We sell bicycle accessories and want our own keyless cable lock, opened by a number code, for riders making short stops.
Customers tell us they lose small keys, and they want a lock that goes in a bag and does no harm to the bicycle.

1. Volume: 100,000 locks a year.
2. Cost: no more than €5 each, packed, at the factory gate.
3. Code: at least 5,000 codes. The rider sets a new one without tools. This must be impossible while the lock is shut or when the code is wrong.
4. Strength: with only one number wrong, the shut lock holds a 1 kN pull between its two ends. It is meant to deter casual theft only.
5. Reach: the closed loop goes round a bundle 100 mm in diameter, such as a frame tube with a rack rail.
6. Storage: closed, it fits a bag pocket 180 x 180 x 30 mm.
7. Mass: no more than 250 g, complete.
8. Cable: use the one we stock, a 5 mm galvanised steel rope to EN 12385-4 in a 12 mm plastic sheath. The bare rope measures 5.0 to 5.35 mm.
9. Weather: rain, road salt and sunlight, from -20 to +60 °C.
10. Bicycle paint: no metal may touch the frame when the lock is closed.
11. Handling: it works with gloved fingers. Changing a number takes no more than 10 N, and opening no more than 25 N.
12. Maker: a small-hardware factory that assembles by hand at benches. It has drill presses but no lathes or milling machines.

# The design

**One wrong number carries everything**

Item 4 sets the main load case. If three numbers are right and one is wrong, a single blocking piece takes the full 1 kN. A tug on the taut loop is the second case. It puts about 500 N on each cable end, off the lock's axis, so the ends also bend.

**Four dials on a slotted tube**

Three ten-step dials give 1,000 codes, which is too few. Four give 10,000. At a 7.5 mm pitch they take 30 mm of length, and a diameter of 27 mm stays inside the 30 mm pocket.

A toothed pin on one cable end slides into a slotted tube on the other. Its four teeth stand about 2 mm above the tube and pass through gates that line up at the code.

The simplest dial would have the gate moulded into it. A tooth bears on about 8 mm², so 1 kN gives 125 MPa, far above what an outdoor plastic bears. A gate fixed in the dial also fixes the code. Each dial therefore drives a separate gate ring through ten bosses.

**Bent ends for a small loop**

Straight cable ends would make a rigid bar about 118 mm long. To fit the 180 mm pocket, the 12 mm cable would then have to turn back at a radius of 25 mm. Bending each end by 47° lets the cable run in one arc of 69 mm radius. The closed lock measures about 150 x 155 mm.

**The path of the pull**

The load goes from a tooth to its gate ring, through the rest of the stack to the cam ring, reset collar and end ring, and by two cross pins into the tube.

The gate ring has to bridge an opening up to 5.2 mm wide in the piece behind it. Near its own gate it may be held on one side only. As a cantilever it sees 1,000 N x 2.6 mm / (3.3 x 3²/6 mm³), about 525 MPa. Zinc yields near 210 MPa, so the ring is 420 stainless steel hardened to 48 HRC.

The cost limit keeps steel out of the larger pieces, which are zinc castings:

- A tooth's root is 4 x 3.8 mm, so shear is 1,000/15.2 = 66 MPa.
- The pull acts about 6 mm off the centre of the pin's section, which has an area of 51 mm² and a second moment of about 300 mm⁴. Tension and bending add to about 120 MPa.
- Each 3 mm cross pin carries 500 N, or 71 MPa in shear.

**A new code only with the pin out**

A reset screw would need a tool. An outside button would need its own interlock. A collar on the tube, under the mouth of the pin's grip, needs neither. A fifth, longer tooth on the pin runs through the collar and stops it turning, and the grip hides it.

With the pin out, a quarter turn drives a cam ring 2.3 mm toward the body. The bosses leave the dial notches after 1.35 mm, so the dials can be set afresh. Lugs on the tube then hold the gates in line. At a wrong code a ring strikes its lug after 0.45 mm, with its bosses still engaged. The two rows of lugs are 2 and 3 mm wide, so a ring turned by half a turn is also refused.

A return spring of 1.2 mm stainless wire seats the bosses again. At about 1.5 N/mm it gives some 8 N at rest and 11 N at full stroke.

**Clicks that a glove can feel**

A 0.6 mm wire spring in each push disc presses two noses into grooves in the dial's bore, one click every 36°. The dials are ASA, which stands sunlight, with ten hollows for the finger. Grooves and notches lie under the ridges, where the wall is thickest. A moulded tick marks the place of each digit; the lettering is still to be specified.

**Holding the stocked rope**

The rope hole is 5.5 mm and the ferrule's bore 5.6 mm before crimping, so rope at its 5.35 mm limit still enters. The ferrule is sawn from 8 mm steel tube and lies in a cradle in the casting. A window lets the crimping jaws reach it. It then bears on a 3.5 mm end wall.

**Soft grips, light enough**

Grips cast in zinc would add about 70 g and bring metal to the paintwork. Instead, TPE is moulded over each casting and its cable end. It flows into the cradle's window, which keys it in place.

**Shapes made without a lathe**

- The lock body and pin are die cast, then drilled, tumbled and coated. The pin's teeth lie on the parting line, which keeps their faces square.
- Discs, cam ring, collar and end ring are die cast with a straight pull, so ramps and spring seats are open along it.
- Gate rings are metal injection moulded, with one flat face to sinter on.
- Dials are injection moulded, with four radial slides for the hollows.
- Springs are formed from wire, and cross pins are cold headed.

Cable is bought by the reel.

**The stack loads from the tube's mouth**

1. Strip 13.5 mm of rope at each end, lay the ferrules in their cradles, push in the rope and crimp.
2. Mould both grips.
3. Slide on the return spring, then push disc, click spring, gate ring and dial, four times over, with grease.
4. Add cam ring, collar and end ring, and press in the cross pins.
5. Push in the pin at the code, then try every dial and the reset.

**Check against the brief**

1. Volume: not shown. All repeated pieces are cast, moulded, formed or sawn, but 100,000 locks take 400,000 each of dials, gate rings, push discs and click springs. Mould cavities and bench hours have to be worked out.
2. Cost: not costed. Zinc castings, hardened steel only in the small gate rings, and loading from one end serve it. Pieces, hand work and packing must be priced and added up before release.
3. Code: met, with 10,000 codes and a tool-free reset blocked by the pin and by the lugs.
4. 1 kN: to be tested. The teeth bear hardest at a dial two or three steps off, where a lug recess lies behind part of the tooth. Cover there falls from 1.9 to about 0.9 mm, and bearing rises to 1,000/6.4 = 156 MPa. The crimp is estimated at 2.7 kN, also untested, and so is the bending from a tug on the taut loop.
5. Reach: met, at about 116 mm between dials and cable.
6. Storage: met, at about 150 x 155 x 27 mm.
7. Mass: to be tested. Cable 78 g, two main castings 70 g, stack metal 47 g and the rest 25 g make about 220 g.
8. Cable: met over the whole 5.0 to 5.35 mm range.
9. Weather: to be tested. Nothing is sealed; grease, coatings and stainless springs must bear salt and wear, the grips and sheath must bear sunlight, and the whole lock -20 to +60 °C.
10. Paint: met. Closed, the outside is plastic.
11. Handling: to be tested. The clicks hold a dial and mark its place, but do not pull it home without the finger.
12. Maker: met for cutting, which after casting is drilling, reaming and countersinking. Open for the grips: they are moulded between crimping and stacking, and the brief names no moulding press. Who moulds them must be settled with the factory.

design.py (build123d, millimetres) builds the pieces and their assembly, and ends with product, the parts list, where each made piece names the folder of its shop programs. Its other words: bodies: what moves as one, the first standing still; joins: how the copies of a body hold; joints: a tree, each at 0 in the pose drawn; after: joints that move first; holds_by: the pair that keeps a setting, or hand, or load; flexible: thin and springy; stops: copies that meet at the end of a range; followers: pushed along until they touch; springs: their two ends; cables: drawn only; order: each copy with the way it comes from, and how far; show: about six seconds of the product at work; stands: false if it is held, hung or bolted down; set: formed after fitting; comes_out: pulls right out; bends: pressed aside as the other moves; yearly: how many are made in a year; spec: the ratings, loads, sizes and flows of such a product; turn: leaves its place by turning.

FILE: design.py
"""Four-dial combination cable lock with a reset collar."""
from functools import cache
from math import asin, cos, degrees, radians, sin, tan

from build123d import *


# Dials
DIALS, DIGITS, PITCH = 4, 10, 7.5
STEP = 360 / DIGITS
STACK = DIALS * PITCH / 2  # from the middle of the lock to each end of the dials
CELLS = [-STACK + PITCH * i for i in range(DIALS)]  # where each set of disc, ring and dial begins
DIAL_D, DIAL_W, DIAL_EDGE = 27, 7.4, 0.5
HOLLOW_D, HOLLOW_R = 23.8, 7  # across the hollow faces, and their curve
TICK_L, TICK_W, TICK_DEEP = 3, 0.6, 0.25
DIAL_BORE, NOTCH_D, NOTCH_L, NOTCH_W = 20.9, 20.7, 1.3, 2.6
CLICK_APEX, CLICK_FLANK = 11.45, 38  # grooves for the click spring

# Tube and toothed rod
PLAY, RING_BORE = 0.25, 12  # running fits, and the bore of all that goes over the tube
TUBE_D, BORE_D, BORE_END, MOUTH_D, ROD_D = RING_BORE - PLAY, 7.5, -STACK - 1, 8.7, 7.3
CORE_D, CORE_TIP_D, CORE_END = 7.1, 5.4, -25  # the bore as cast
TOOTH_W, TOOTH_TOP, TOOTH_GAP, KEEL_TOP = 4, 7.9, 0.35, 5.8  # a gap lies on each side of a gate ring
SLOT_W, SLOT_END, GATE_W, PASSAGE_W = 4.3, -STACK - 0.5, 4.9, 5.2
LUG_WIDTHS, LUG_L, LUG_TOP = (2, 3), 3.6, 6.7  # unequal, so a ring passes at one angle only

# Gate rings, push discs and springs
RING_D, RING_T, RING_RIM_T, BOSS_TOP, BOSS_LEAD = 18.6, 3, 1.4, 10.15, 0.6
DISC_D, DISC_T, HUB_L, HUB_LEAD = 20.5, PITCH - RING_T, 2.5, 0.4
SEAT_DEEP, SEAT_CORE_D, SEAT_END, PINCH_W = 1, 15.4, 4.4, 1.6
WIRE_D, WIRE_TAIL, NOSE_R, NOSE_BEND, BOW_FREE = 0.6, 3.5, 1.2, 80, -8  # the free bow stands wider than it sits
NOSE_AT = CLICK_APEX - 0.1 - (NOSE_R + WIRE_D / 2) / cos(radians(CLICK_FLANK))
BOW_R, WIRE_LEG = NOSE_AT * cos(radians(NOSE_BEND / 2)) + NOSE_R, NOSE_AT * sin(radians(NOSE_BEND / 2))
SPRING_D, SPRING_WIRE, SPRING_COILS, SPRING_FREE, SPIGOT_D, SPIGOT_L = 17, 1.2, 3, 16.5, 14, 2

# Reset device
STROKE, RESET_TURN = 2.3, 90
CAM_D, CAM_T, CAM_POST, RAMP_L = 17.2, 1.5, 3, 6
KEYWAY_W, KEYWAY_FLOOR, KEYWAY_END = 2.5, 4.8, STACK - STROKE - 0.6  # keys the cam ring
RIDER_ARC, RIDER_GAP = 16, 0.2  # at rest the riders hang free, and the posts carry the pull
COLLAR_D, COLLAR_WEB, FLUTES = 20.6, 1.3, 24
COLLAR_L = CAM_T + CAM_POST + COLLAR_WEB
END_D, END_L, END_CORED, CROSS_AT, CROSS_HOLE, CROSS_SINK = 19.2, 5.7, 11.3, 2.7, 2.9, 4.8
CROSS_D, CROSS_L, CROSS_HEAD, CROSS_RIM, CROSS_TIP = 3, 5.5, 4, 0.25, 3.9  # the tip is measured from the lock's axis
CROSS_X = STACK + COLLAR_L + CROSS_AT
END_R = END_D / 2 - 0.05  # at the cross pins, after draft
FLANGE_X = STACK + COLLAR_L + END_L  # the tube's mouth, and the flanges of both castings

# Cable and the tails of the castings, which leave the lock's axis at the corner
CABLE_D, CORNER_X, BEND = 12, 32, 47
ROPE_D, ROPE_SQUEEZED = 5, 3.8  # the crimp packs the strands into an oval
ROPE_HOLE, FERRULE_BORE = 5.5, 5.6  # for 5 mm rope to EN 12385-4
FERRULE_D, FERRULE_AF, FERRULE_L = 8, 5.6, 10
CRADLE_D, CRADLE_L, CRADLE_BEND_R, WALL_T = 15, 18.5, 10, 3.5
WINDOW_W, WINDOW_L, RELIEF_D, RELIEF_AT = 8.2, 11, 5, (32, -1.5)
FLANGE_D, FLANGE_T, DRAFT, CORE_DRAFT = 18, 2.5, 1.2, 2.5
SEAT_AT = CRADLE_L - WALL_T  # where the ferrule bears, along the tail

# Grips; places are measured along the middle line from the mouth
GRIP_MATERIAL = "TPE"
MOUTH_X, BEND_R, TAIL_L = STACK + 0.1, 28, 27
GRIP_ROWS, TIP_D = [(0, 25), (7, 24), (13, 22.5), (20, 20.5), (27, 19), (35, 17.5)], 15.5  # place, diameter
PAD_ROWS = [(13, 23, 23.2), (20, 21.2, 21.4), (26, 19.9, 19.8), (30, 19.2, 19), (33, 17.4, 17.4)]  # place, width, height
PAD_EDGE = [(38, -12), (34, -5), (39, 3), (39, 25), (60, 25), (60, -12)]  # seen from above
CREST_ROWS, CREST_EDGE = [(18, 22, 22), (26, 20.4, 20.3), (34, 18.8, 18.8)], [(39, 0), (47.5, 7.5), (39, 16)]  # on top of the pad
CREASE, CREASE_R = [(14.5, 40, -0.6), (20.5, 63, 0.3), (29, 104, -0.9)], 0.6  # place, angle, depth
POINTER_L, POINTER_R, POINTER_AT = 8, 2.6, 11
FINGER_AT, FINGER_R, FINGER_DEEP, FINGER_ARC = (7.5, 10.6, 13.7), 1.1, 0.7, 44
CRESCENTS = [(18.8, 0.5), (21.9, 1), (25.6, 1), (29.2, 0.8)]  # place, depth
CRESCENT_R, CRESCENT_ARC, CRESCENT_SWEEP = 1.3, 92, 4.2
FLEX_GROOVES, FLEX_R, FLEX_DEEP = [(31.5, 90), (35.2, 72), (38.9, 60)], 0.8, 0.6  # place, arc
CUP_D, CUP_STEP, CUP_FLOOR = 21.2, 0.6, FLANGE_X + 0.35

ON_BASE, OUTWARD = (Align.CENTER, Align.CENTER, Align.MIN), (Align.MIN, Align.CENTER)
TAIL = Plane((CORNER_X, 0, 0), x_dir=Vector(0, 1).rotate(Axis.Z, BEND), z_dir=Vector(1, 0).rotate(Axis.Z, BEND))
EXIT = TAIL.offset(TAIL_L).origin
SPINE = FilletPolyline((MOUTH_X, 0), TAIL.origin, EXIT, radius=BEND_R)


# Pieces on the tube are built along z, with the passage for the teeth toward +x.
def keyhole(passage, lugs=False, key=False, bore=RING_BORE):
    """The opening that goes over the tube, the teeth and the lugs."""
    with BuildSketch() as hole:
        Circle(bore / 2)
        if key:
            with Locations((-KEYWAY_FLOOR - 0.2, 0)):
                Rectangle(bore, KEYWAY_W - PLAY, rotation=180, align=OUTWARD, mode=Mode.SUBTRACT)
        Rectangle(TOOTH_TOP + 0.3, passage, align=OUTWARD)
        if lugs:
            for width, side in zip(LUG_WIDTHS, (-90, 90)):
                Rectangle(LUG_TOP + PLAY, width + PLAY, rotation=side, align=OUTWARD)
        fillet([v for v in hole.vertices() if Vector(v).length > LUG_TOP], 0.5)
    return hole.sketch


def sectors(diameter, middle, arc):
    """Two opposite slices of a disc."""
    with BuildSketch() as slices:
        with PolarLocations(0, 2, start_angle=middle):
            Polygon((0, 0), Vector(diameter, 0).rotate(Axis.Z, -arc / 2), Vector(diameter, 0).rotate(Axis.Z, arc / 2), align=None)
        Circle(diameter / 2, mode=Mode.INTERSECT)
    return slices.sketch


def make_dial():
    with BuildPart() as dial:
        with BuildSketch():
            Circle(DIAL_D / 2)
            with PolarLocations(HOLLOW_D / 2 + HOLLOW_R, DIGITS):
                Circle(HOLLOW_R, mode=Mode.SUBTRACT)
        extrude(amount=DIAL_W)
        chamfer(dial.edges().filter_by(Axis.Z, reverse=True), DIAL_EDGE)
        # Bore with a click groove under each ridge
        with BuildSketch():
            Circle(DIAL_BORE / 2)
            with PolarLocations(CLICK_APEX, DIGITS, start_angle=STEP / 2):
                Polygon((0, 0), (-2 * tan(radians(CLICK_FLANK)), 2), (-2 * tan(radians(CLICK_FLANK)), -2), align=None)
        extrude(amount=DIAL_W - NOTCH_L, taper=0.7, mode=Mode.SUBTRACT)
        # Ten notches for the gate ring's bosses
        with BuildSketch():
            Circle((RING_D + PLAY) / 2)
            with PolarLocations(0, DIGITS, start_angle=STEP / 2):
                Rectangle(DIAL_BORE / 2, NOTCH_W, align=OUTWARD)
            Circle(NOTCH_D / 2, mode=Mode.INTERSECT)
        extrude(amount=DIAL_W, mode=Mode.SUBTRACT)
        # A tick in each hollow, two at zero
        for digit, rise in [(0, -TICK_W), (0, TICK_W), *((k, 0) for k in range(1, DIGITS))]:
            with BuildSketch(Plane.YZ.rotated((0, 0, STEP * digit)).offset(HOLLOW_D / 2 - TICK_DEEP)):
                with Locations((rise, DIAL_W / 2)):
                    Rectangle(TICK_W / 3, TICK_L)
            extrude(amount=2 * TICK_DEEP, taper=-40, mode=Mode.SUBTRACT)
    return dial.part


def make_gate_ring():
    with BuildPart() as ring:
        Cylinder(RING_D / 2, RING_T, align=ON_BASE)
        Cylinder(DISC_D / 2, RING_RIM_T, align=ON_BASE)  # the rim bridges the gate
        # Ten bosses, chamfered to find the dial's notches after a change of code; two stiffen the gate's corners
        with BuildSketch(*(Plane.YZ.rotated((0, 0, STEP * (k + 0.5))).offset(BOSS_TOP) for k in range(DIGITS))) as boss:
            Rectangle(NOTCH_W - PLAY, RING_T, align=(Align.CENTER, Align.MIN))
            chamfer(boss.vertices().group_by(Axis.Y)[-1], BOSS_LEAD)
        extrude(amount=RING_D / 2 - BOSS_TOP - 0.3)
        extrude(keyhole(GATE_W, lugs=True), RING_T, mode=Mode.SUBTRACT)
    return ring.part


def disc_bore():
    """Narrowest at the flange, which stays on the lugs through the whole reset stroke."""
    with BuildPart() as bore:
        with BuildSketch(Plane.XY.offset(DISC_T)):
            add(keyhole(GATE_W, lugs=True))
        extrude(amount=-DISC_T, taper=-DRAFT)
    return bore.part


def make_push_disc():
    wall, lean = BOW_R + WIRE_D / 2 + 0.15, radians(NOSE_BEND / 2)
    with BuildPart() as disc:
        Cylinder(RING_D / 2, HUB_L, align=ON_BASE)
        chamfer(disc.faces().sort_by(Axis.Z)[0].edges(), HUB_LEAD)  # leads the hub into the next dial on the reset stroke
        with Locations((0, 0, HUB_L)):
            Cylinder(DISC_D / 2, DISC_T - HUB_L, align=ON_BASE)
        # Seat of the click spring, open at the rim for its two noses
        with BuildSketch(Plane.XY.offset(DISC_T)):
            Circle(wall)
            with PolarLocations(0, 2):
                Polygon((-wall * sin(lean), wall * cos(lean)), (wall * sin(lean), wall * cos(lean)), (0, wall / cos(lean)), align=None)
            Circle(SEAT_CORE_D / 2, mode=Mode.SUBTRACT)
            with Locations((-BOW_R, 0)):  # a narrow groove holds the middle of the bow
                Rectangle(4 * WIRE_D, PINCH_W, mode=Mode.SUBTRACT)
                Rectangle(WIRE_D + 0.1, PINCH_W)
            split(bisect_by=Plane.YZ.offset(SEAT_END), keep=Keep.BOTTOM)  # the full face beside the teeth carries the pull
        extrude(amount=-SEAT_DEEP, mode=Mode.SUBTRACT)
        add(disc_bore(), mode=Mode.SUBTRACT)
    return disc.part


def click_path():
    with BuildLine() as path:
        bow = CenterArc((0, 0), BOW_R, 180, 90 - NOSE_BEND / 2)
        leg = Line(bow @ 1, bow @ 1 + (bow % 1) * WIRE_LEG)
        nose = JernArc(leg @ 1, leg % 1, NOSE_R, NOSE_BEND)
        Line(nose @ 1, nose @ 1 + (nose % 1) * WIRE_TAIL)
        mirror(about=Plane.XZ)
    return path.wire()


def make_click_spring():
    path = click_path()
    with BuildPart() as wire:
        with BuildSketch(Plane(path @ 0, z_dir=path % 0)):
            Circle(WIRE_D / 2)
        sweep(path=path)
    return wire.part


def make_return_spring():
    with BuildPart() as spring:
        with BuildSketch():
            Circle(SPRING_D / 2)
            Circle(SPRING_D / 2 - SPRING_WIRE, mode=Mode.SUBTRACT)
        extrude(amount=FLANGE_X - STACK)
    return spring.part


def make_cam_ring():
    with BuildPart() as cam:
        Cylinder(CAM_D / 2, CAM_T, align=ON_BASE)
        # Two ramps that end in flats
        for turn in (0, 180):
            with BuildSketch(Plane.XZ.rotated((0, 0, turn))):
                with Locations((0, CAM_T)):
                    Polygon((RAMP_L / 2, 0), (-RAMP_L / 2, RIDER_GAP + STROKE), (-CAM_D / 2, RIDER_GAP + STROKE), (-CAM_D / 2, 0), align=None)
            extrude(amount=-CAM_D / 2)
        # Two posts stop the collar both ways
        with BuildSketch(Plane.XY.offset(CAM_T)):
            add(sectors(CAM_D + 1, 0, 180 - RESET_TURN - RIDER_ARC - 2))
        extrude(amount=CAM_POST)
        with BuildSketch():
            Circle(CAM_D / 2)
        extrude(amount=CAM_T + CAM_POST, taper=DRAFT, mode=Mode.INTERSECT)
        with BuildSketch():
            add(keyhole(PASSAGE_W, key=True))
            Rectangle(CAM_D, PASSAGE_W, align=OUTWARD)
        extrude(amount=CAM_T + CAM_POST, taper=-DRAFT, mode=Mode.SUBTRACT)
    return cam.part


def make_reset_collar():
    with BuildPart() as collar:
        with BuildSketch():
            Circle(COLLAR_D / 2)
            with PolarLocations(COLLAR_D / 2 + 0.4, FLUTES, start_angle=180 / FLUTES):
                Circle(0.8, mode=Mode.SUBTRACT)
        extrude(amount=COLLAR_L, taper=DRAFT)
        with BuildSketch():
            Circle(CAM_D / 2 + PLAY)
        extrude(amount=COLLAR_L - COLLAR_WEB, taper=CORE_DRAFT, mode=Mode.SUBTRACT)
        # Two riders run up the cam ring's ramps
        with BuildSketch(Plane.XY.offset(CAM_T + RIDER_GAP)):
            add(sectors(CAM_D + 1, 90 - RESET_TURN / 2, RIDER_ARC))
        extrude(amount=CAM_POST - RIDER_GAP)
        with BuildSketch(Plane.XY.offset(COLLAR_L)):
            add(keyhole(PASSAGE_W))
        extrude(amount=-COLLAR_L, taper=-DRAFT, mode=Mode.SUBTRACT)
    return collar.part


def make_end_ring(drilled=True):
    with BuildPart() as ring:
        Cone(END_D / 2, END_D / 2 - END_L * tan(radians(DRAFT)), END_L, align=ON_BASE)
        chamfer(ring.faces().sort_by(Axis.Z)[-1].edges(), 0.4)
        extrude(keyhole(SLOT_W, bore=END_CORED), END_L, taper=-DRAFT, mode=Mode.SUBTRACT)
        if drilled:  # a straight bore, so that the ring bears the one-sided pull without tilting
            Cylinder(RING_BORE / 2, END_L, align=ON_BASE, mode=Mode.SUBTRACT)
            with Locations(*(Pos(0, 0, CROSS_AT) * Rot(turn, 0, 0) * Pos(0, 0, END_R) for turn in (90, -90))):
                CounterSinkHole(CROSS_HOLE / 2, CROSS_SINK / 2, END_R, 90)
    return ring.part


def cross_pin_profile():
    """Radius and height, from the tip to the countersunk head that stops the pin short of the bore."""
    r, head, rim = CROSS_D / 2, CROSS_HEAD / 2, CROSS_L - CROSS_RIM
    return [(0, 0), (r - 0.2, 0), (r, 0.2), (r, rim - head + r), (head, rim), (head, CROSS_L), (0, CROSS_L)]


def make_cross_pin():
    # The shank is knurled, and drawn plain over the knurl
    with BuildPart() as pin:
        with BuildSketch(Plane.XZ):
            Polygon(*cross_pin_profile(), align=None)
        revolve(axis=Axis.Z)
    return pin.part


# Castings and grips are built about the middle of the lock: x along it, y into the loop, parted at z = 0.
def rib(plane, diameter, thickness):
    """A round rib whose faces have draft from the parting."""
    with BuildPart() as disc:
        with BuildSketch(Plane(plane.offset(thickness / 2).origin, x_dir=plane.z_dir, z_dir=(0, 0, 1))):
            Rectangle(thickness, diameter + 2)
        extrude(amount=diameter / 2 + 1, both=True, taper=DRAFT)
        with Locations(plane):
            Cylinder(diameter / 2, thickness, align=ON_BASE, mode=Mode.INTERSECT)
    return disc.part


@cache
def terminal(drilled=True):
    # Flange and a cradle that traps the ferrule, alike on both castings
    with BuildPart() as end:
        with BuildLine():
            FilletPolyline((FLANGE_X + 1, 0), TAIL.origin, TAIL.offset(CRADLE_L - 1).origin, radius=CRADLE_BEND_R)
        with BuildSketch(Plane.YZ.offset(FLANGE_X + 1)):
            Circle(CRADLE_D / 2)
        sweep()
        add(rib(Plane.YZ.offset(FLANGE_X), FLANGE_D, FLANGE_T))
        add(rib(TAIL.offset(SEAT_AT + 1), CRADLE_D + 0.3, WALL_T - 1))
        # The crimping jaws reach the ferrule through the window; a cored hole thins the elbow
        with BuildSketch():
            with Locations(TAIL.offset(SEAT_AT - WINDOW_L / 2).origin):
                RectangleRounded(WINDOW_L, WINDOW_W, 0.3, rotation=BEND)
            with Locations(RELIEF_AT):
                Circle(RELIEF_D / 2)
        extrude(amount=CRADLE_D, both=True, taper=-CORE_DRAFT, mode=Mode.SUBTRACT)
        if drilled:
            with Locations(TAIL.offset(CRADLE_L)):
                Hole(ROPE_HOLE / 2, WALL_T + 1)
    return end.part


def core_pin():
    return Solid.make_cone(CORE_TIP_D / 2, CORE_D / 2, FLANGE_X - CORE_END, Plane.YZ.offset(CORE_END))


def make_lock_body(drilled=True):
    with BuildPart() as body:
        add(terminal(drilled), rotation=(0, 180, 0))
        with BuildSketch(Plane.YZ.offset(FLANGE_X)):
            Circle(TUBE_D / 2)
        extrude(amount=-2 * FLANGE_X - 1)
        add(rib(Plane.YZ.offset(-FLANGE_X - 1), SPIGOT_D, SPIGOT_L + 1))  # centres the return spring
        # Lugs key the discs, and the gate rings while the code is changed
        for width, side in zip(LUG_WIDTHS, (1, -1)):
            with BuildSketch():
                with Locations(*((x + DISC_T / 2, 0) for x in CELLS)):
                    RectangleRounded(LUG_L, width, 0.4)
            extrude(amount=side * LUG_TOP)
        with Locations((SLOT_END, 0, 0)):
            Box(2 * FLANGE_X, TUBE_D, SLOT_W, align=(Align.MIN, Align.MAX, Align.CENTER), mode=Mode.SUBTRACT)
        with Locations((KEYWAY_END, KEYWAY_FLOOR, 0)):
            Box(FLANGE_X, TUBE_D, KEYWAY_W, align=(Align.MIN, Align.MIN, Align.CENTER), mode=Mode.SUBTRACT)
        add(core_pin(), mode=Mode.SUBTRACT)
        if drilled:
            with BuildSketch():
                Polygon((FLANGE_X, 0), (FLANGE_X, MOUTH_D / 2), (FLANGE_X - (MOUTH_D - BORE_D) / 2, BORE_D / 2),
                        (BORE_END, BORE_D / 2), (BORE_END - 0.3 * BORE_D, 0), align=None)
            revolve(axis=Axis.X, mode=Mode.SUBTRACT)
            with Locations((CROSS_X, 0, 0)):
                Hole(CROSS_HOLE / 2)
    return body.part


def make_lock_pin(drilled=True):
    tip, root = CELLS[0] + TOOTH_GAP, FLANGE_X + 1
    with BuildPart() as pin:
        # Rod with a chamfered tip and a cone at its root
        with BuildSketch():
            r = ROD_D / 2
            Polygon((tip, 0), (root, 0), (root, r + 1.4), (FLANGE_X - 0.4, r), (tip + 0.8, r), (tip, r - 0.8), align=None)
        revolve(axis=Axis.X)
        # Keel, with a lead-in that lines up the gates
        with BuildSketch(Plane.XZ) as keel:
            with Locations((tip, 0)):
                Rectangle(root - tip, TOOTH_W, align=OUTWARD)
            chamfer(keel.vertices().group_by(Axis.X)[0], 0.4)
        extrude(amount=TOOTH_TOP)
        # A gap for each gate ring leaves four teeth, and a long one that blocks the reset collar
        with BuildSketch():
            with Locations(*((x + DISC_T + RING_T / 2, KEEL_TOP) for x in CELLS)):
                RectangleRounded(RING_T + 2 * TOOTH_GAP, TOOTH_TOP, 0.2, align=(Align.CENTER, Align.MIN))
        revolve(axis=Axis.X, mode=Mode.SUBTRACT)
        add(terminal(drilled))
    return pin.part


def make_cable_end():
    # The part of the cable that is fast in a grip: squeezed rope, round rope and a length of sheath
    with BuildPart() as end:
        with BuildSketch(Plane.XY.offset(SEAT_AT)):
            Ellipse(ROPE_D / 2 - 0.05, ROPE_SQUEEZED / 2)
        extrude(amount=-FERRULE_L)
        with Locations((0, 0, SEAT_AT)):
            Cylinder(ROPE_D / 2, WALL_T, align=ON_BASE)
        with Locations((0, 0, CRADLE_L)):
            Cylinder(CABLE_D / 2, TAIL_L - CRADLE_L, align=ON_BASE)
    return end.part


def make_ferrule():
    # A length of tube, as crimped on the rope between two jaws
    with BuildPart() as ferrule:
        with BuildSketch():
            Circle(FERRULE_D / 2)
            Rectangle(FERRULE_D + 1, FERRULE_AF, mode=Mode.INTERSECT)
            Ellipse(ROPE_D / 2 - 0.05, ROPE_SQUEEZED / 2, mode=Mode.SUBTRACT)
        extrude(amount=FERRULE_L)
    return ferrule.part


def rope_room():
    # Cable and ferrule in a grip; the melt also creeps into the narrow gaps beside them, which are left empty
    with BuildPart() as room:
        with Locations(TAIL.offset(SEAT_AT - WINDOW_L - 0.3)):
            Box(WINDOW_W + 0.6, FERRULE_AF, WINDOW_L + WALL_T, align=ON_BASE)
        with Locations(TAIL.offset(CRADLE_L - 0.5)):
            Cylinder(CABLE_D / 2, TAIL_L, align=ON_BASE)
    return room.part


def station(s):
    """The plane across a grip at s; its x points into the loop and its y up."""
    u = s / SPINE.length
    return Plane(SPINE @ u, x_dir=Vector(0, 0, 1).cross(SPINE % u), z_dir=SPINE % u)


def grip_radius(s):
    rows = [*GRIP_ROWS, (SPINE.length, TIP_D)]
    (a, da), (b, db) = next(pair for pair in zip(rows, rows[1:]) if s <= pair[1][0])
    return (da + (db - da) * (s - a) / (b - a)) / 2


def groove(radius, places, round_ends=False):
    """A round bead through three points: place along the grip, angle up from the outside of the bend, and depth."""
    path = Edge.make_three_point_arc(*(station(s).from_local_coords(Vector(depth - radius - grip_radius(s), 0).rotate(Axis.Z, -angle)) for s, angle, depth in places))
    with BuildPart() as bead:
        with BuildSketch(Plane(path @ 0, x_dir=path @ 0 - path.arc_center, z_dir=path % 0)):
            Circle(radius)
        sweep(path=path)
        if round_ends:
            for u, way in ((0, -1), (1, 1)):
                with Locations(Plane(path @ u, x_dir=path @ u - path.arc_center, z_dir=(path % u) * way)):
                    Sphere(radius, arc_size1=0, align=None)
    return bead.part


def pad(rows, outline, corner):
    """A raised field of the grip."""
    with BuildPart() as field:
        for s, width, height in rows:
            with BuildSketch(station(s)):
                Ellipse(width / 2, height / 2)
        loft()
        with BuildSketch() as edge:
            Polygon(*outline, align=None)
            fillet(edge.vertices(), corner)
        extrude(amount=DIAL_D, both=True, mode=Mode.INTERSECT)
    return field.part

@cache
def grip_shape():
    """The outside of a grip."""
    with BuildPart() as grip:
        for s, diameter in [*GRIP_ROWS, (SPINE.length, TIP_D)]:
            with BuildSketch(station(s)):
                Circle(diameter / 2)
        loft()
        fillet(grip.faces().sort_by(Axis.X)[-1].edges(), 0.5)
        add(pad(PAD_ROWS, PAD_EDGE, 3))
        add(pad(CREST_ROWS, CREST_EDGE, 0.8))
        # Pointer
        foot = Vector(MOUTH_X, -POINTER_AT)
        with BuildSketch():
            with BuildLine():
                Polyline(foot + (POINTER_L, 0), foot, foot + (0, POINTER_R))
                TangentArc(foot + (0, POINTER_R), foot + (POINTER_L, 0), tangent=(1, -0.1))
            make_face()
        revolve(axis=Axis(foot, (1, 0, 0)))
        # Finger grooves and crescent notches outside the bend
        for s in FINGER_AT:
            add(groove(FINGER_R, [(s, k * FINGER_ARC / 2, FINGER_DEEP) for k in (-1, 0, 1)], round_ends=True), mode=Mode.SUBTRACT)
        for s, depth in CRESCENTS:
            add(groove(CRESCENT_R, [(s + abs(k) * CRESCENT_SWEEP, k * CRESCENT_ARC / 2, -0.6 if k else depth) for k in (-1, 0, 1)]), mode=Mode.SUBTRACT)
        # Above and below: a crease along the pad's edge, and short grooves near the cable
        for side in (1, -1):
            add(groove(CREASE_R, [(s, side * angle, depth) for s, angle, depth in CREASE]), mode=Mode.SUBTRACT)
            for s, arc in FLEX_GROOVES:
                add(groove(FLEX_R, [(s, side * 90 + k * arc / 2, -0.5 if k else FLEX_DEEP) for k in (-1, 0, 1)]), mode=Mode.SUBTRACT)
    return grip.part


def cup():
    # The hollow in a grip's mouth, for the reset device or the return spring
    step, wide, narrow = STACK + COLLAR_L + 0.3, CUP_D / 2, CUP_D / 2 - CUP_STEP
    with BuildPart() as hollow:
        with BuildSketch():
            Polygon((MOUTH_X, 0), (CUP_FLOOR, 0), (CUP_FLOOR, narrow - 0.6), (CUP_FLOOR - 0.4, narrow - 0.2),
                    (step + CUP_STEP, narrow - 0.1), (step, wide - 0.1), (MOUTH_X, wide), align=None)
        revolve(axis=Axis.X)
    return hollow.part


@cache
def make_pin_grip():
    with BuildPart() as grip:
        add(grip_shape())
        for room in (cup(), rope_room(), terminal()):
            add(room, mode=Mode.SUBTRACT)
    return grip.part


def make_body_grip():
    with BuildPart() as grip:
        add(make_pin_grip(), rotation=(0, 180, 0))
    return grip.part


SHOWN, CODE = (1, 0, 0, 0), (0, 0, 0, 0)
HEIGHT, LOOP_REACH = DIAL_D / 2, EXIT.Y + EXIT.X / tan(radians(BEND / 2))
LIE = Pos(0, 0, HEIGHT) * Rot(-degrees(asin((HEIGHT - CABLE_D / 2) / LOOP_REACH)), 0, 0)
LOOP = LIE * TangentArc(EXIT, (-EXIT.X, EXIT.Y), tangent=TAIL.z_dir)


def on_tube(x, steps=0):
    return LIE * Plane((x, 0, 0), x_dir=(0, -1, 0), z_dir=(1, 0, 0)).location * Rot(0, 0, -STEP * steps)


if __name__ == "__main__":
    dial, gate_ring, push_disc, click_spring = make_dial(), make_gate_ring(), make_push_disc(), make_click_spring()
    cable_end, ferrule, cross_pin = make_cable_end(), make_ferrule(), make_cross_pin()
    assembly = Compound(children=[
        LIE * make_lock_body(),  # Lock body-1
        LIE * make_body_grip(),  # Body grip-1
        LIE * make_lock_pin(),  # Lock pin-1
        LIE * make_pin_grip(),  # Pin grip-1
        *[LIE * Rot(0, turn, 0) * TAIL.location * cable_end for turn in (180, 0)],  # Cable end
        *[LIE * Rot(0, turn, 0) * TAIL.offset(SEAT_AT - FERRULE_L).location * ferrule for turn in (180, 0)],  # Ferrule
        on_tube(-FLANGE_X) * make_return_spring(),  # Return spring-1
        *[on_tube(x) * push_disc for x in CELLS],  # Push disc
        *[on_tube(x + DISC_T - SEAT_DEEP / 2) * click_spring for x in CELLS],  # Click spring
        *[on_tube(x + DISC_T, shown - code) * gate_ring for x, shown, code in zip(CELLS, SHOWN, CODE)],  # Gate ring
        *[on_tube(x + (PITCH - DIAL_W) / 2, shown) * dial for x, shown in zip(CELLS, SHOWN)],  # Dial
        on_tube(STACK) * make_cam_ring(),  # Cam ring-1
        on_tube(STACK) * make_reset_collar(),  # Reset collar-1
        on_tube(STACK + COLLAR_L) * make_end_ring(),  # End ring-1
        *[on_tube(CROSS_X) * Rot(turn, 0, 0) * Pos(0, 0, CROSS_TIP) * cross_pin for turn in (90, -90)],  # Cross pin
    ])

N, PULL, RATING, UP = range(1, DIALS + 1), 48, 1000, Plane(LIE).z_dir
AXIS = {"at": [0, 0, HEIGHT], "axis": [1, 0, 0]}
OPEN = {f"dial {n}": STEP * (shown - code) for n, shown, code in zip(N, SHOWN, CODE)}
product = {
    "name": "Four-dial combination cable lock",
    "yearly": 100000,
    "pieces": {
        "Lock body": {"folder": "lock_body", "material": "zinc", "finish": "black paint"},
        "Lock pin": {"folder": "lock_pin", "material": "zinc", "finish": "black paint"},
        "Body grip": {"folder": "body_grip", "material": GRIP_MATERIAL, "finish": "black rubber"},
        "Pin grip": {"folder": "pin_grip", "material": GRIP_MATERIAL, "finish": "black rubber"},
        "Dial": {"folder": "dial", "material": "ASA", "finish": "black plastic"},
        "Gate ring": {"folder": "gate_ring", "material": "stainless steel 420", "finish": "stainless steel"},
        "Push disc": {"folder": "push_disc", "material": "zinc", "finish": "zinc"},
        "Click spring": {"folder": "click_spring", "material": "stainless spring steel 301", "finish": "stainless steel", "flexible": True},
        "Return spring": {"folder": "return_spring", "material": "stainless steel 304", "finish": "stainless steel"},
        "Cam ring": {"folder": "cam_ring", "material": "zinc", "finish": "zinc"},
        "Reset collar": {"folder": "reset_collar", "material": "zinc", "finish": "black paint"},
        "End ring": {"folder": "end_ring", "material": "zinc", "finish": "black paint"},
        "Ferrule": {"folder": "ferrule", "material": "mild steel S235", "finish": "zinc steel", "set": True},
        "Cross pin": {"folder": "cross_pin", "material": "cold-heading steel C10C", "finish": "zinc steel"},
        "Cable end": {"bought": "7x7 galvanised wire rope 5 mm in a 12 mm PVC sheath", "material": "steel", "finish": "black plastic", "grams": 4},
    },
    "bodies": {
        "barrel": ["Lock body-1"],
        "pin": ["Lock pin-1", "Pin grip-1", "Cable end-2", "Ferrule-2"],
        "collar": ["Reset collar-1"],
        "stack": ["Cam ring-1", *(f"{piece}-{n}" for n in N for piece in ("Push disc", "Click spring"))],
        **{f"dial {n}": [f"Dial-{n}"] for n in N},
        **{f"ring {n}": [f"Gate ring-{n}"] for n in N},
    },
    "joins": [
        ["Ferrule-1", "Cable end-1", "crimp"], ["Body grip-1", "Lock body-1", "overmould"], ["Body grip-1", "Cable end-1", "overmould"],
        ["Ferrule-2", "Cable end-2", "crimp"], ["Pin grip-1", "Lock pin-1", "overmould"], ["Pin grip-1", "Cable end-2", "overmould"],
        ["Body grip-1", "Ferrule-1", "overmould"], ["Pin grip-1", "Ferrule-2", "overmould"],
        *([f"Cross pin-{n}", other, "press"] for n in (1, 2) for other in ("End ring-1", "Lock body-1")),
    ],
    "joints": [
        *({"name": f"dial {n}", "type": "hinge", "on": "barrel", "moves": f"dial {n}", **AXIS, "holds_by": [f"Click spring-{n}", f"Dial-{n}"]} for n in N),
        {"name": "pull", "type": "slide", "on": "barrel", "moves": "pin", **AXIS, "range": [0, PULL], "after": OPEN, "comes_out": True},
        {"name": "reset", "type": "hinge", "on": "barrel", "moves": "collar", **AXIS, "range": [0, RESET_TURN], "after": {**OPEN, "pull": PULL}, "holds_by": ["Reset collar-1", "Cam ring-1"]},
        {"name": "stack", "type": "slide", "on": "barrel", "moves": "stack", **AXIS, "range": [-STROKE, 0]},
        # Near the end of this stroke a ring has left the notches and sits on the lugs, so its dial clicks round without it
        *({"name": f"ring {n}", "type": "slide", "on": f"dial {n}", "moves": f"ring {n}", **AXIS, "range": [-STROKE, 0]} for n in N),
    ],
    "followers": [
        {"joint": "stack", "between": ["Cam ring-1", "Reset collar-1"], "toward": 1},
        *({"joint": f"ring {n}", "between": [f"Gate ring-{n}", f"Push disc-{n + 1}" if n < DIALS else "Cam ring-1"], "toward": 1} for n in N),
    ],
    "stops": [
        {"joint": "pull", "at": 0, "between": ["Lock pin-1", "Lock body-1"]},
        *({"joint": "reset", "at": at, "between": ["Reset collar-1", "Cam ring-1"]} for at in (0, RESET_TURN)),
    ],
    "bends": [[f"Click spring-{n}", f"Dial-{n}"] for n in N],
    "springs": [{"copy": "Return spring-1", "from": ["barrel", [-FLANGE_X, 0, HEIGHT]], "to": ["stack", [-STACK, 0, HEIGHT]]}],
    "cables": [{"d": CABLE_D, "finish": "black plastic", "through": [["barrel" if u else "pin", LOOP @ u, LOOP % u] for u in (0, 0.3, 0.5, 0.7, 0.85, 1)]}],
    # Both ends hang on the one cable from the start; each ferrule is crimped once the rope is in it, and each grip is moulded in place
    "order": [
        {"put": ["Lock body-1"]},
        {"put": ["Ferrule-1"], "from": UP, "travel": 15},
        {"put": ["Cable end-1"], "from": -(LOOP % 1), "travel": 30},
        {"put": ["Body grip-1"], "from": -(LOOP % 1), "travel": 50},
        {"group": "pin end", "steps": [{"put": ["Lock pin-1"]}, {"put": ["Ferrule-2"], "from": UP, "travel": 15}, {"put": ["Cable end-2"], "from": LOOP % 0, "travel": 30}, {"put": ["Pin grip-1"], "from": LOOP % 0, "travel": 50}]},
        {"put": ["Return spring-1"], "from": [1, 0, 0], "travel": 60},
        # The stack is greased, and each spring's noses are squeezed in as its dial goes over them
        *({"put": [f"{piece}-{n}"], "from": [1, 0, 0], "travel": 50, **({"turn": {**AXIS, "angle": turn}} if turn and piece == "Gate ring" else {})}
          for n, turn in zip(N, OPEN.values()) for piece in ("Push disc", "Click spring", "Gate ring", "Dial")),
        *({"put": [f"{piece}-1"], "from": [1, 0, 0], "travel": 20} for piece in ("Cam ring", "Reset collar", "End ring")),
        {"put": ["Cross pin-1"], "from": UP, "travel": 12},
        {"put": ["Cross pin-2"], "from": -UP, "travel": 12},
        {"put": ["@pin end"], "from": [1, 0, 0], "travel": PULL},
    ],
    "show": [
        {"move": {f"dial {n}": STEP * steps for n, steps in zip(N, (-2, 3, -1, 2))}, "seconds": 1},
        {"move": OPEN, "seconds": 1.2},
        {"move": {"pull": PULL}, "seconds": 1},
        {"move": {"reset": RESET_TURN}, "seconds": 0.7},
        {"move": {"reset": 0}, "seconds": 0.7},
        {"move": {"pull": 0}, "seconds": 1},
        {"move": {"dial 1": 0}, "seconds": 0.4},
    ],
    "spec": {
        "work": [{"drive": "reset", "by": "finger", "out": "stack", "travel": STROKE}],
        "loads": [
            {"on": "Lock pin-1", "newtons": RATING, "way": [1, 0, 0], "at": [FLANGE_X, 0, HEIGHT]},  # a straight pull on one tooth
            {"on": "Lock pin-1", "newtons": RATING / 2, "way": [1, 0, 0], "at": (LIE * TAIL.offset(CRADLE_L).location).position},  # one leg of the taut loop
        ],
    },
    "stands": False,  # it is worked in the hands and hangs on the bicycle
}
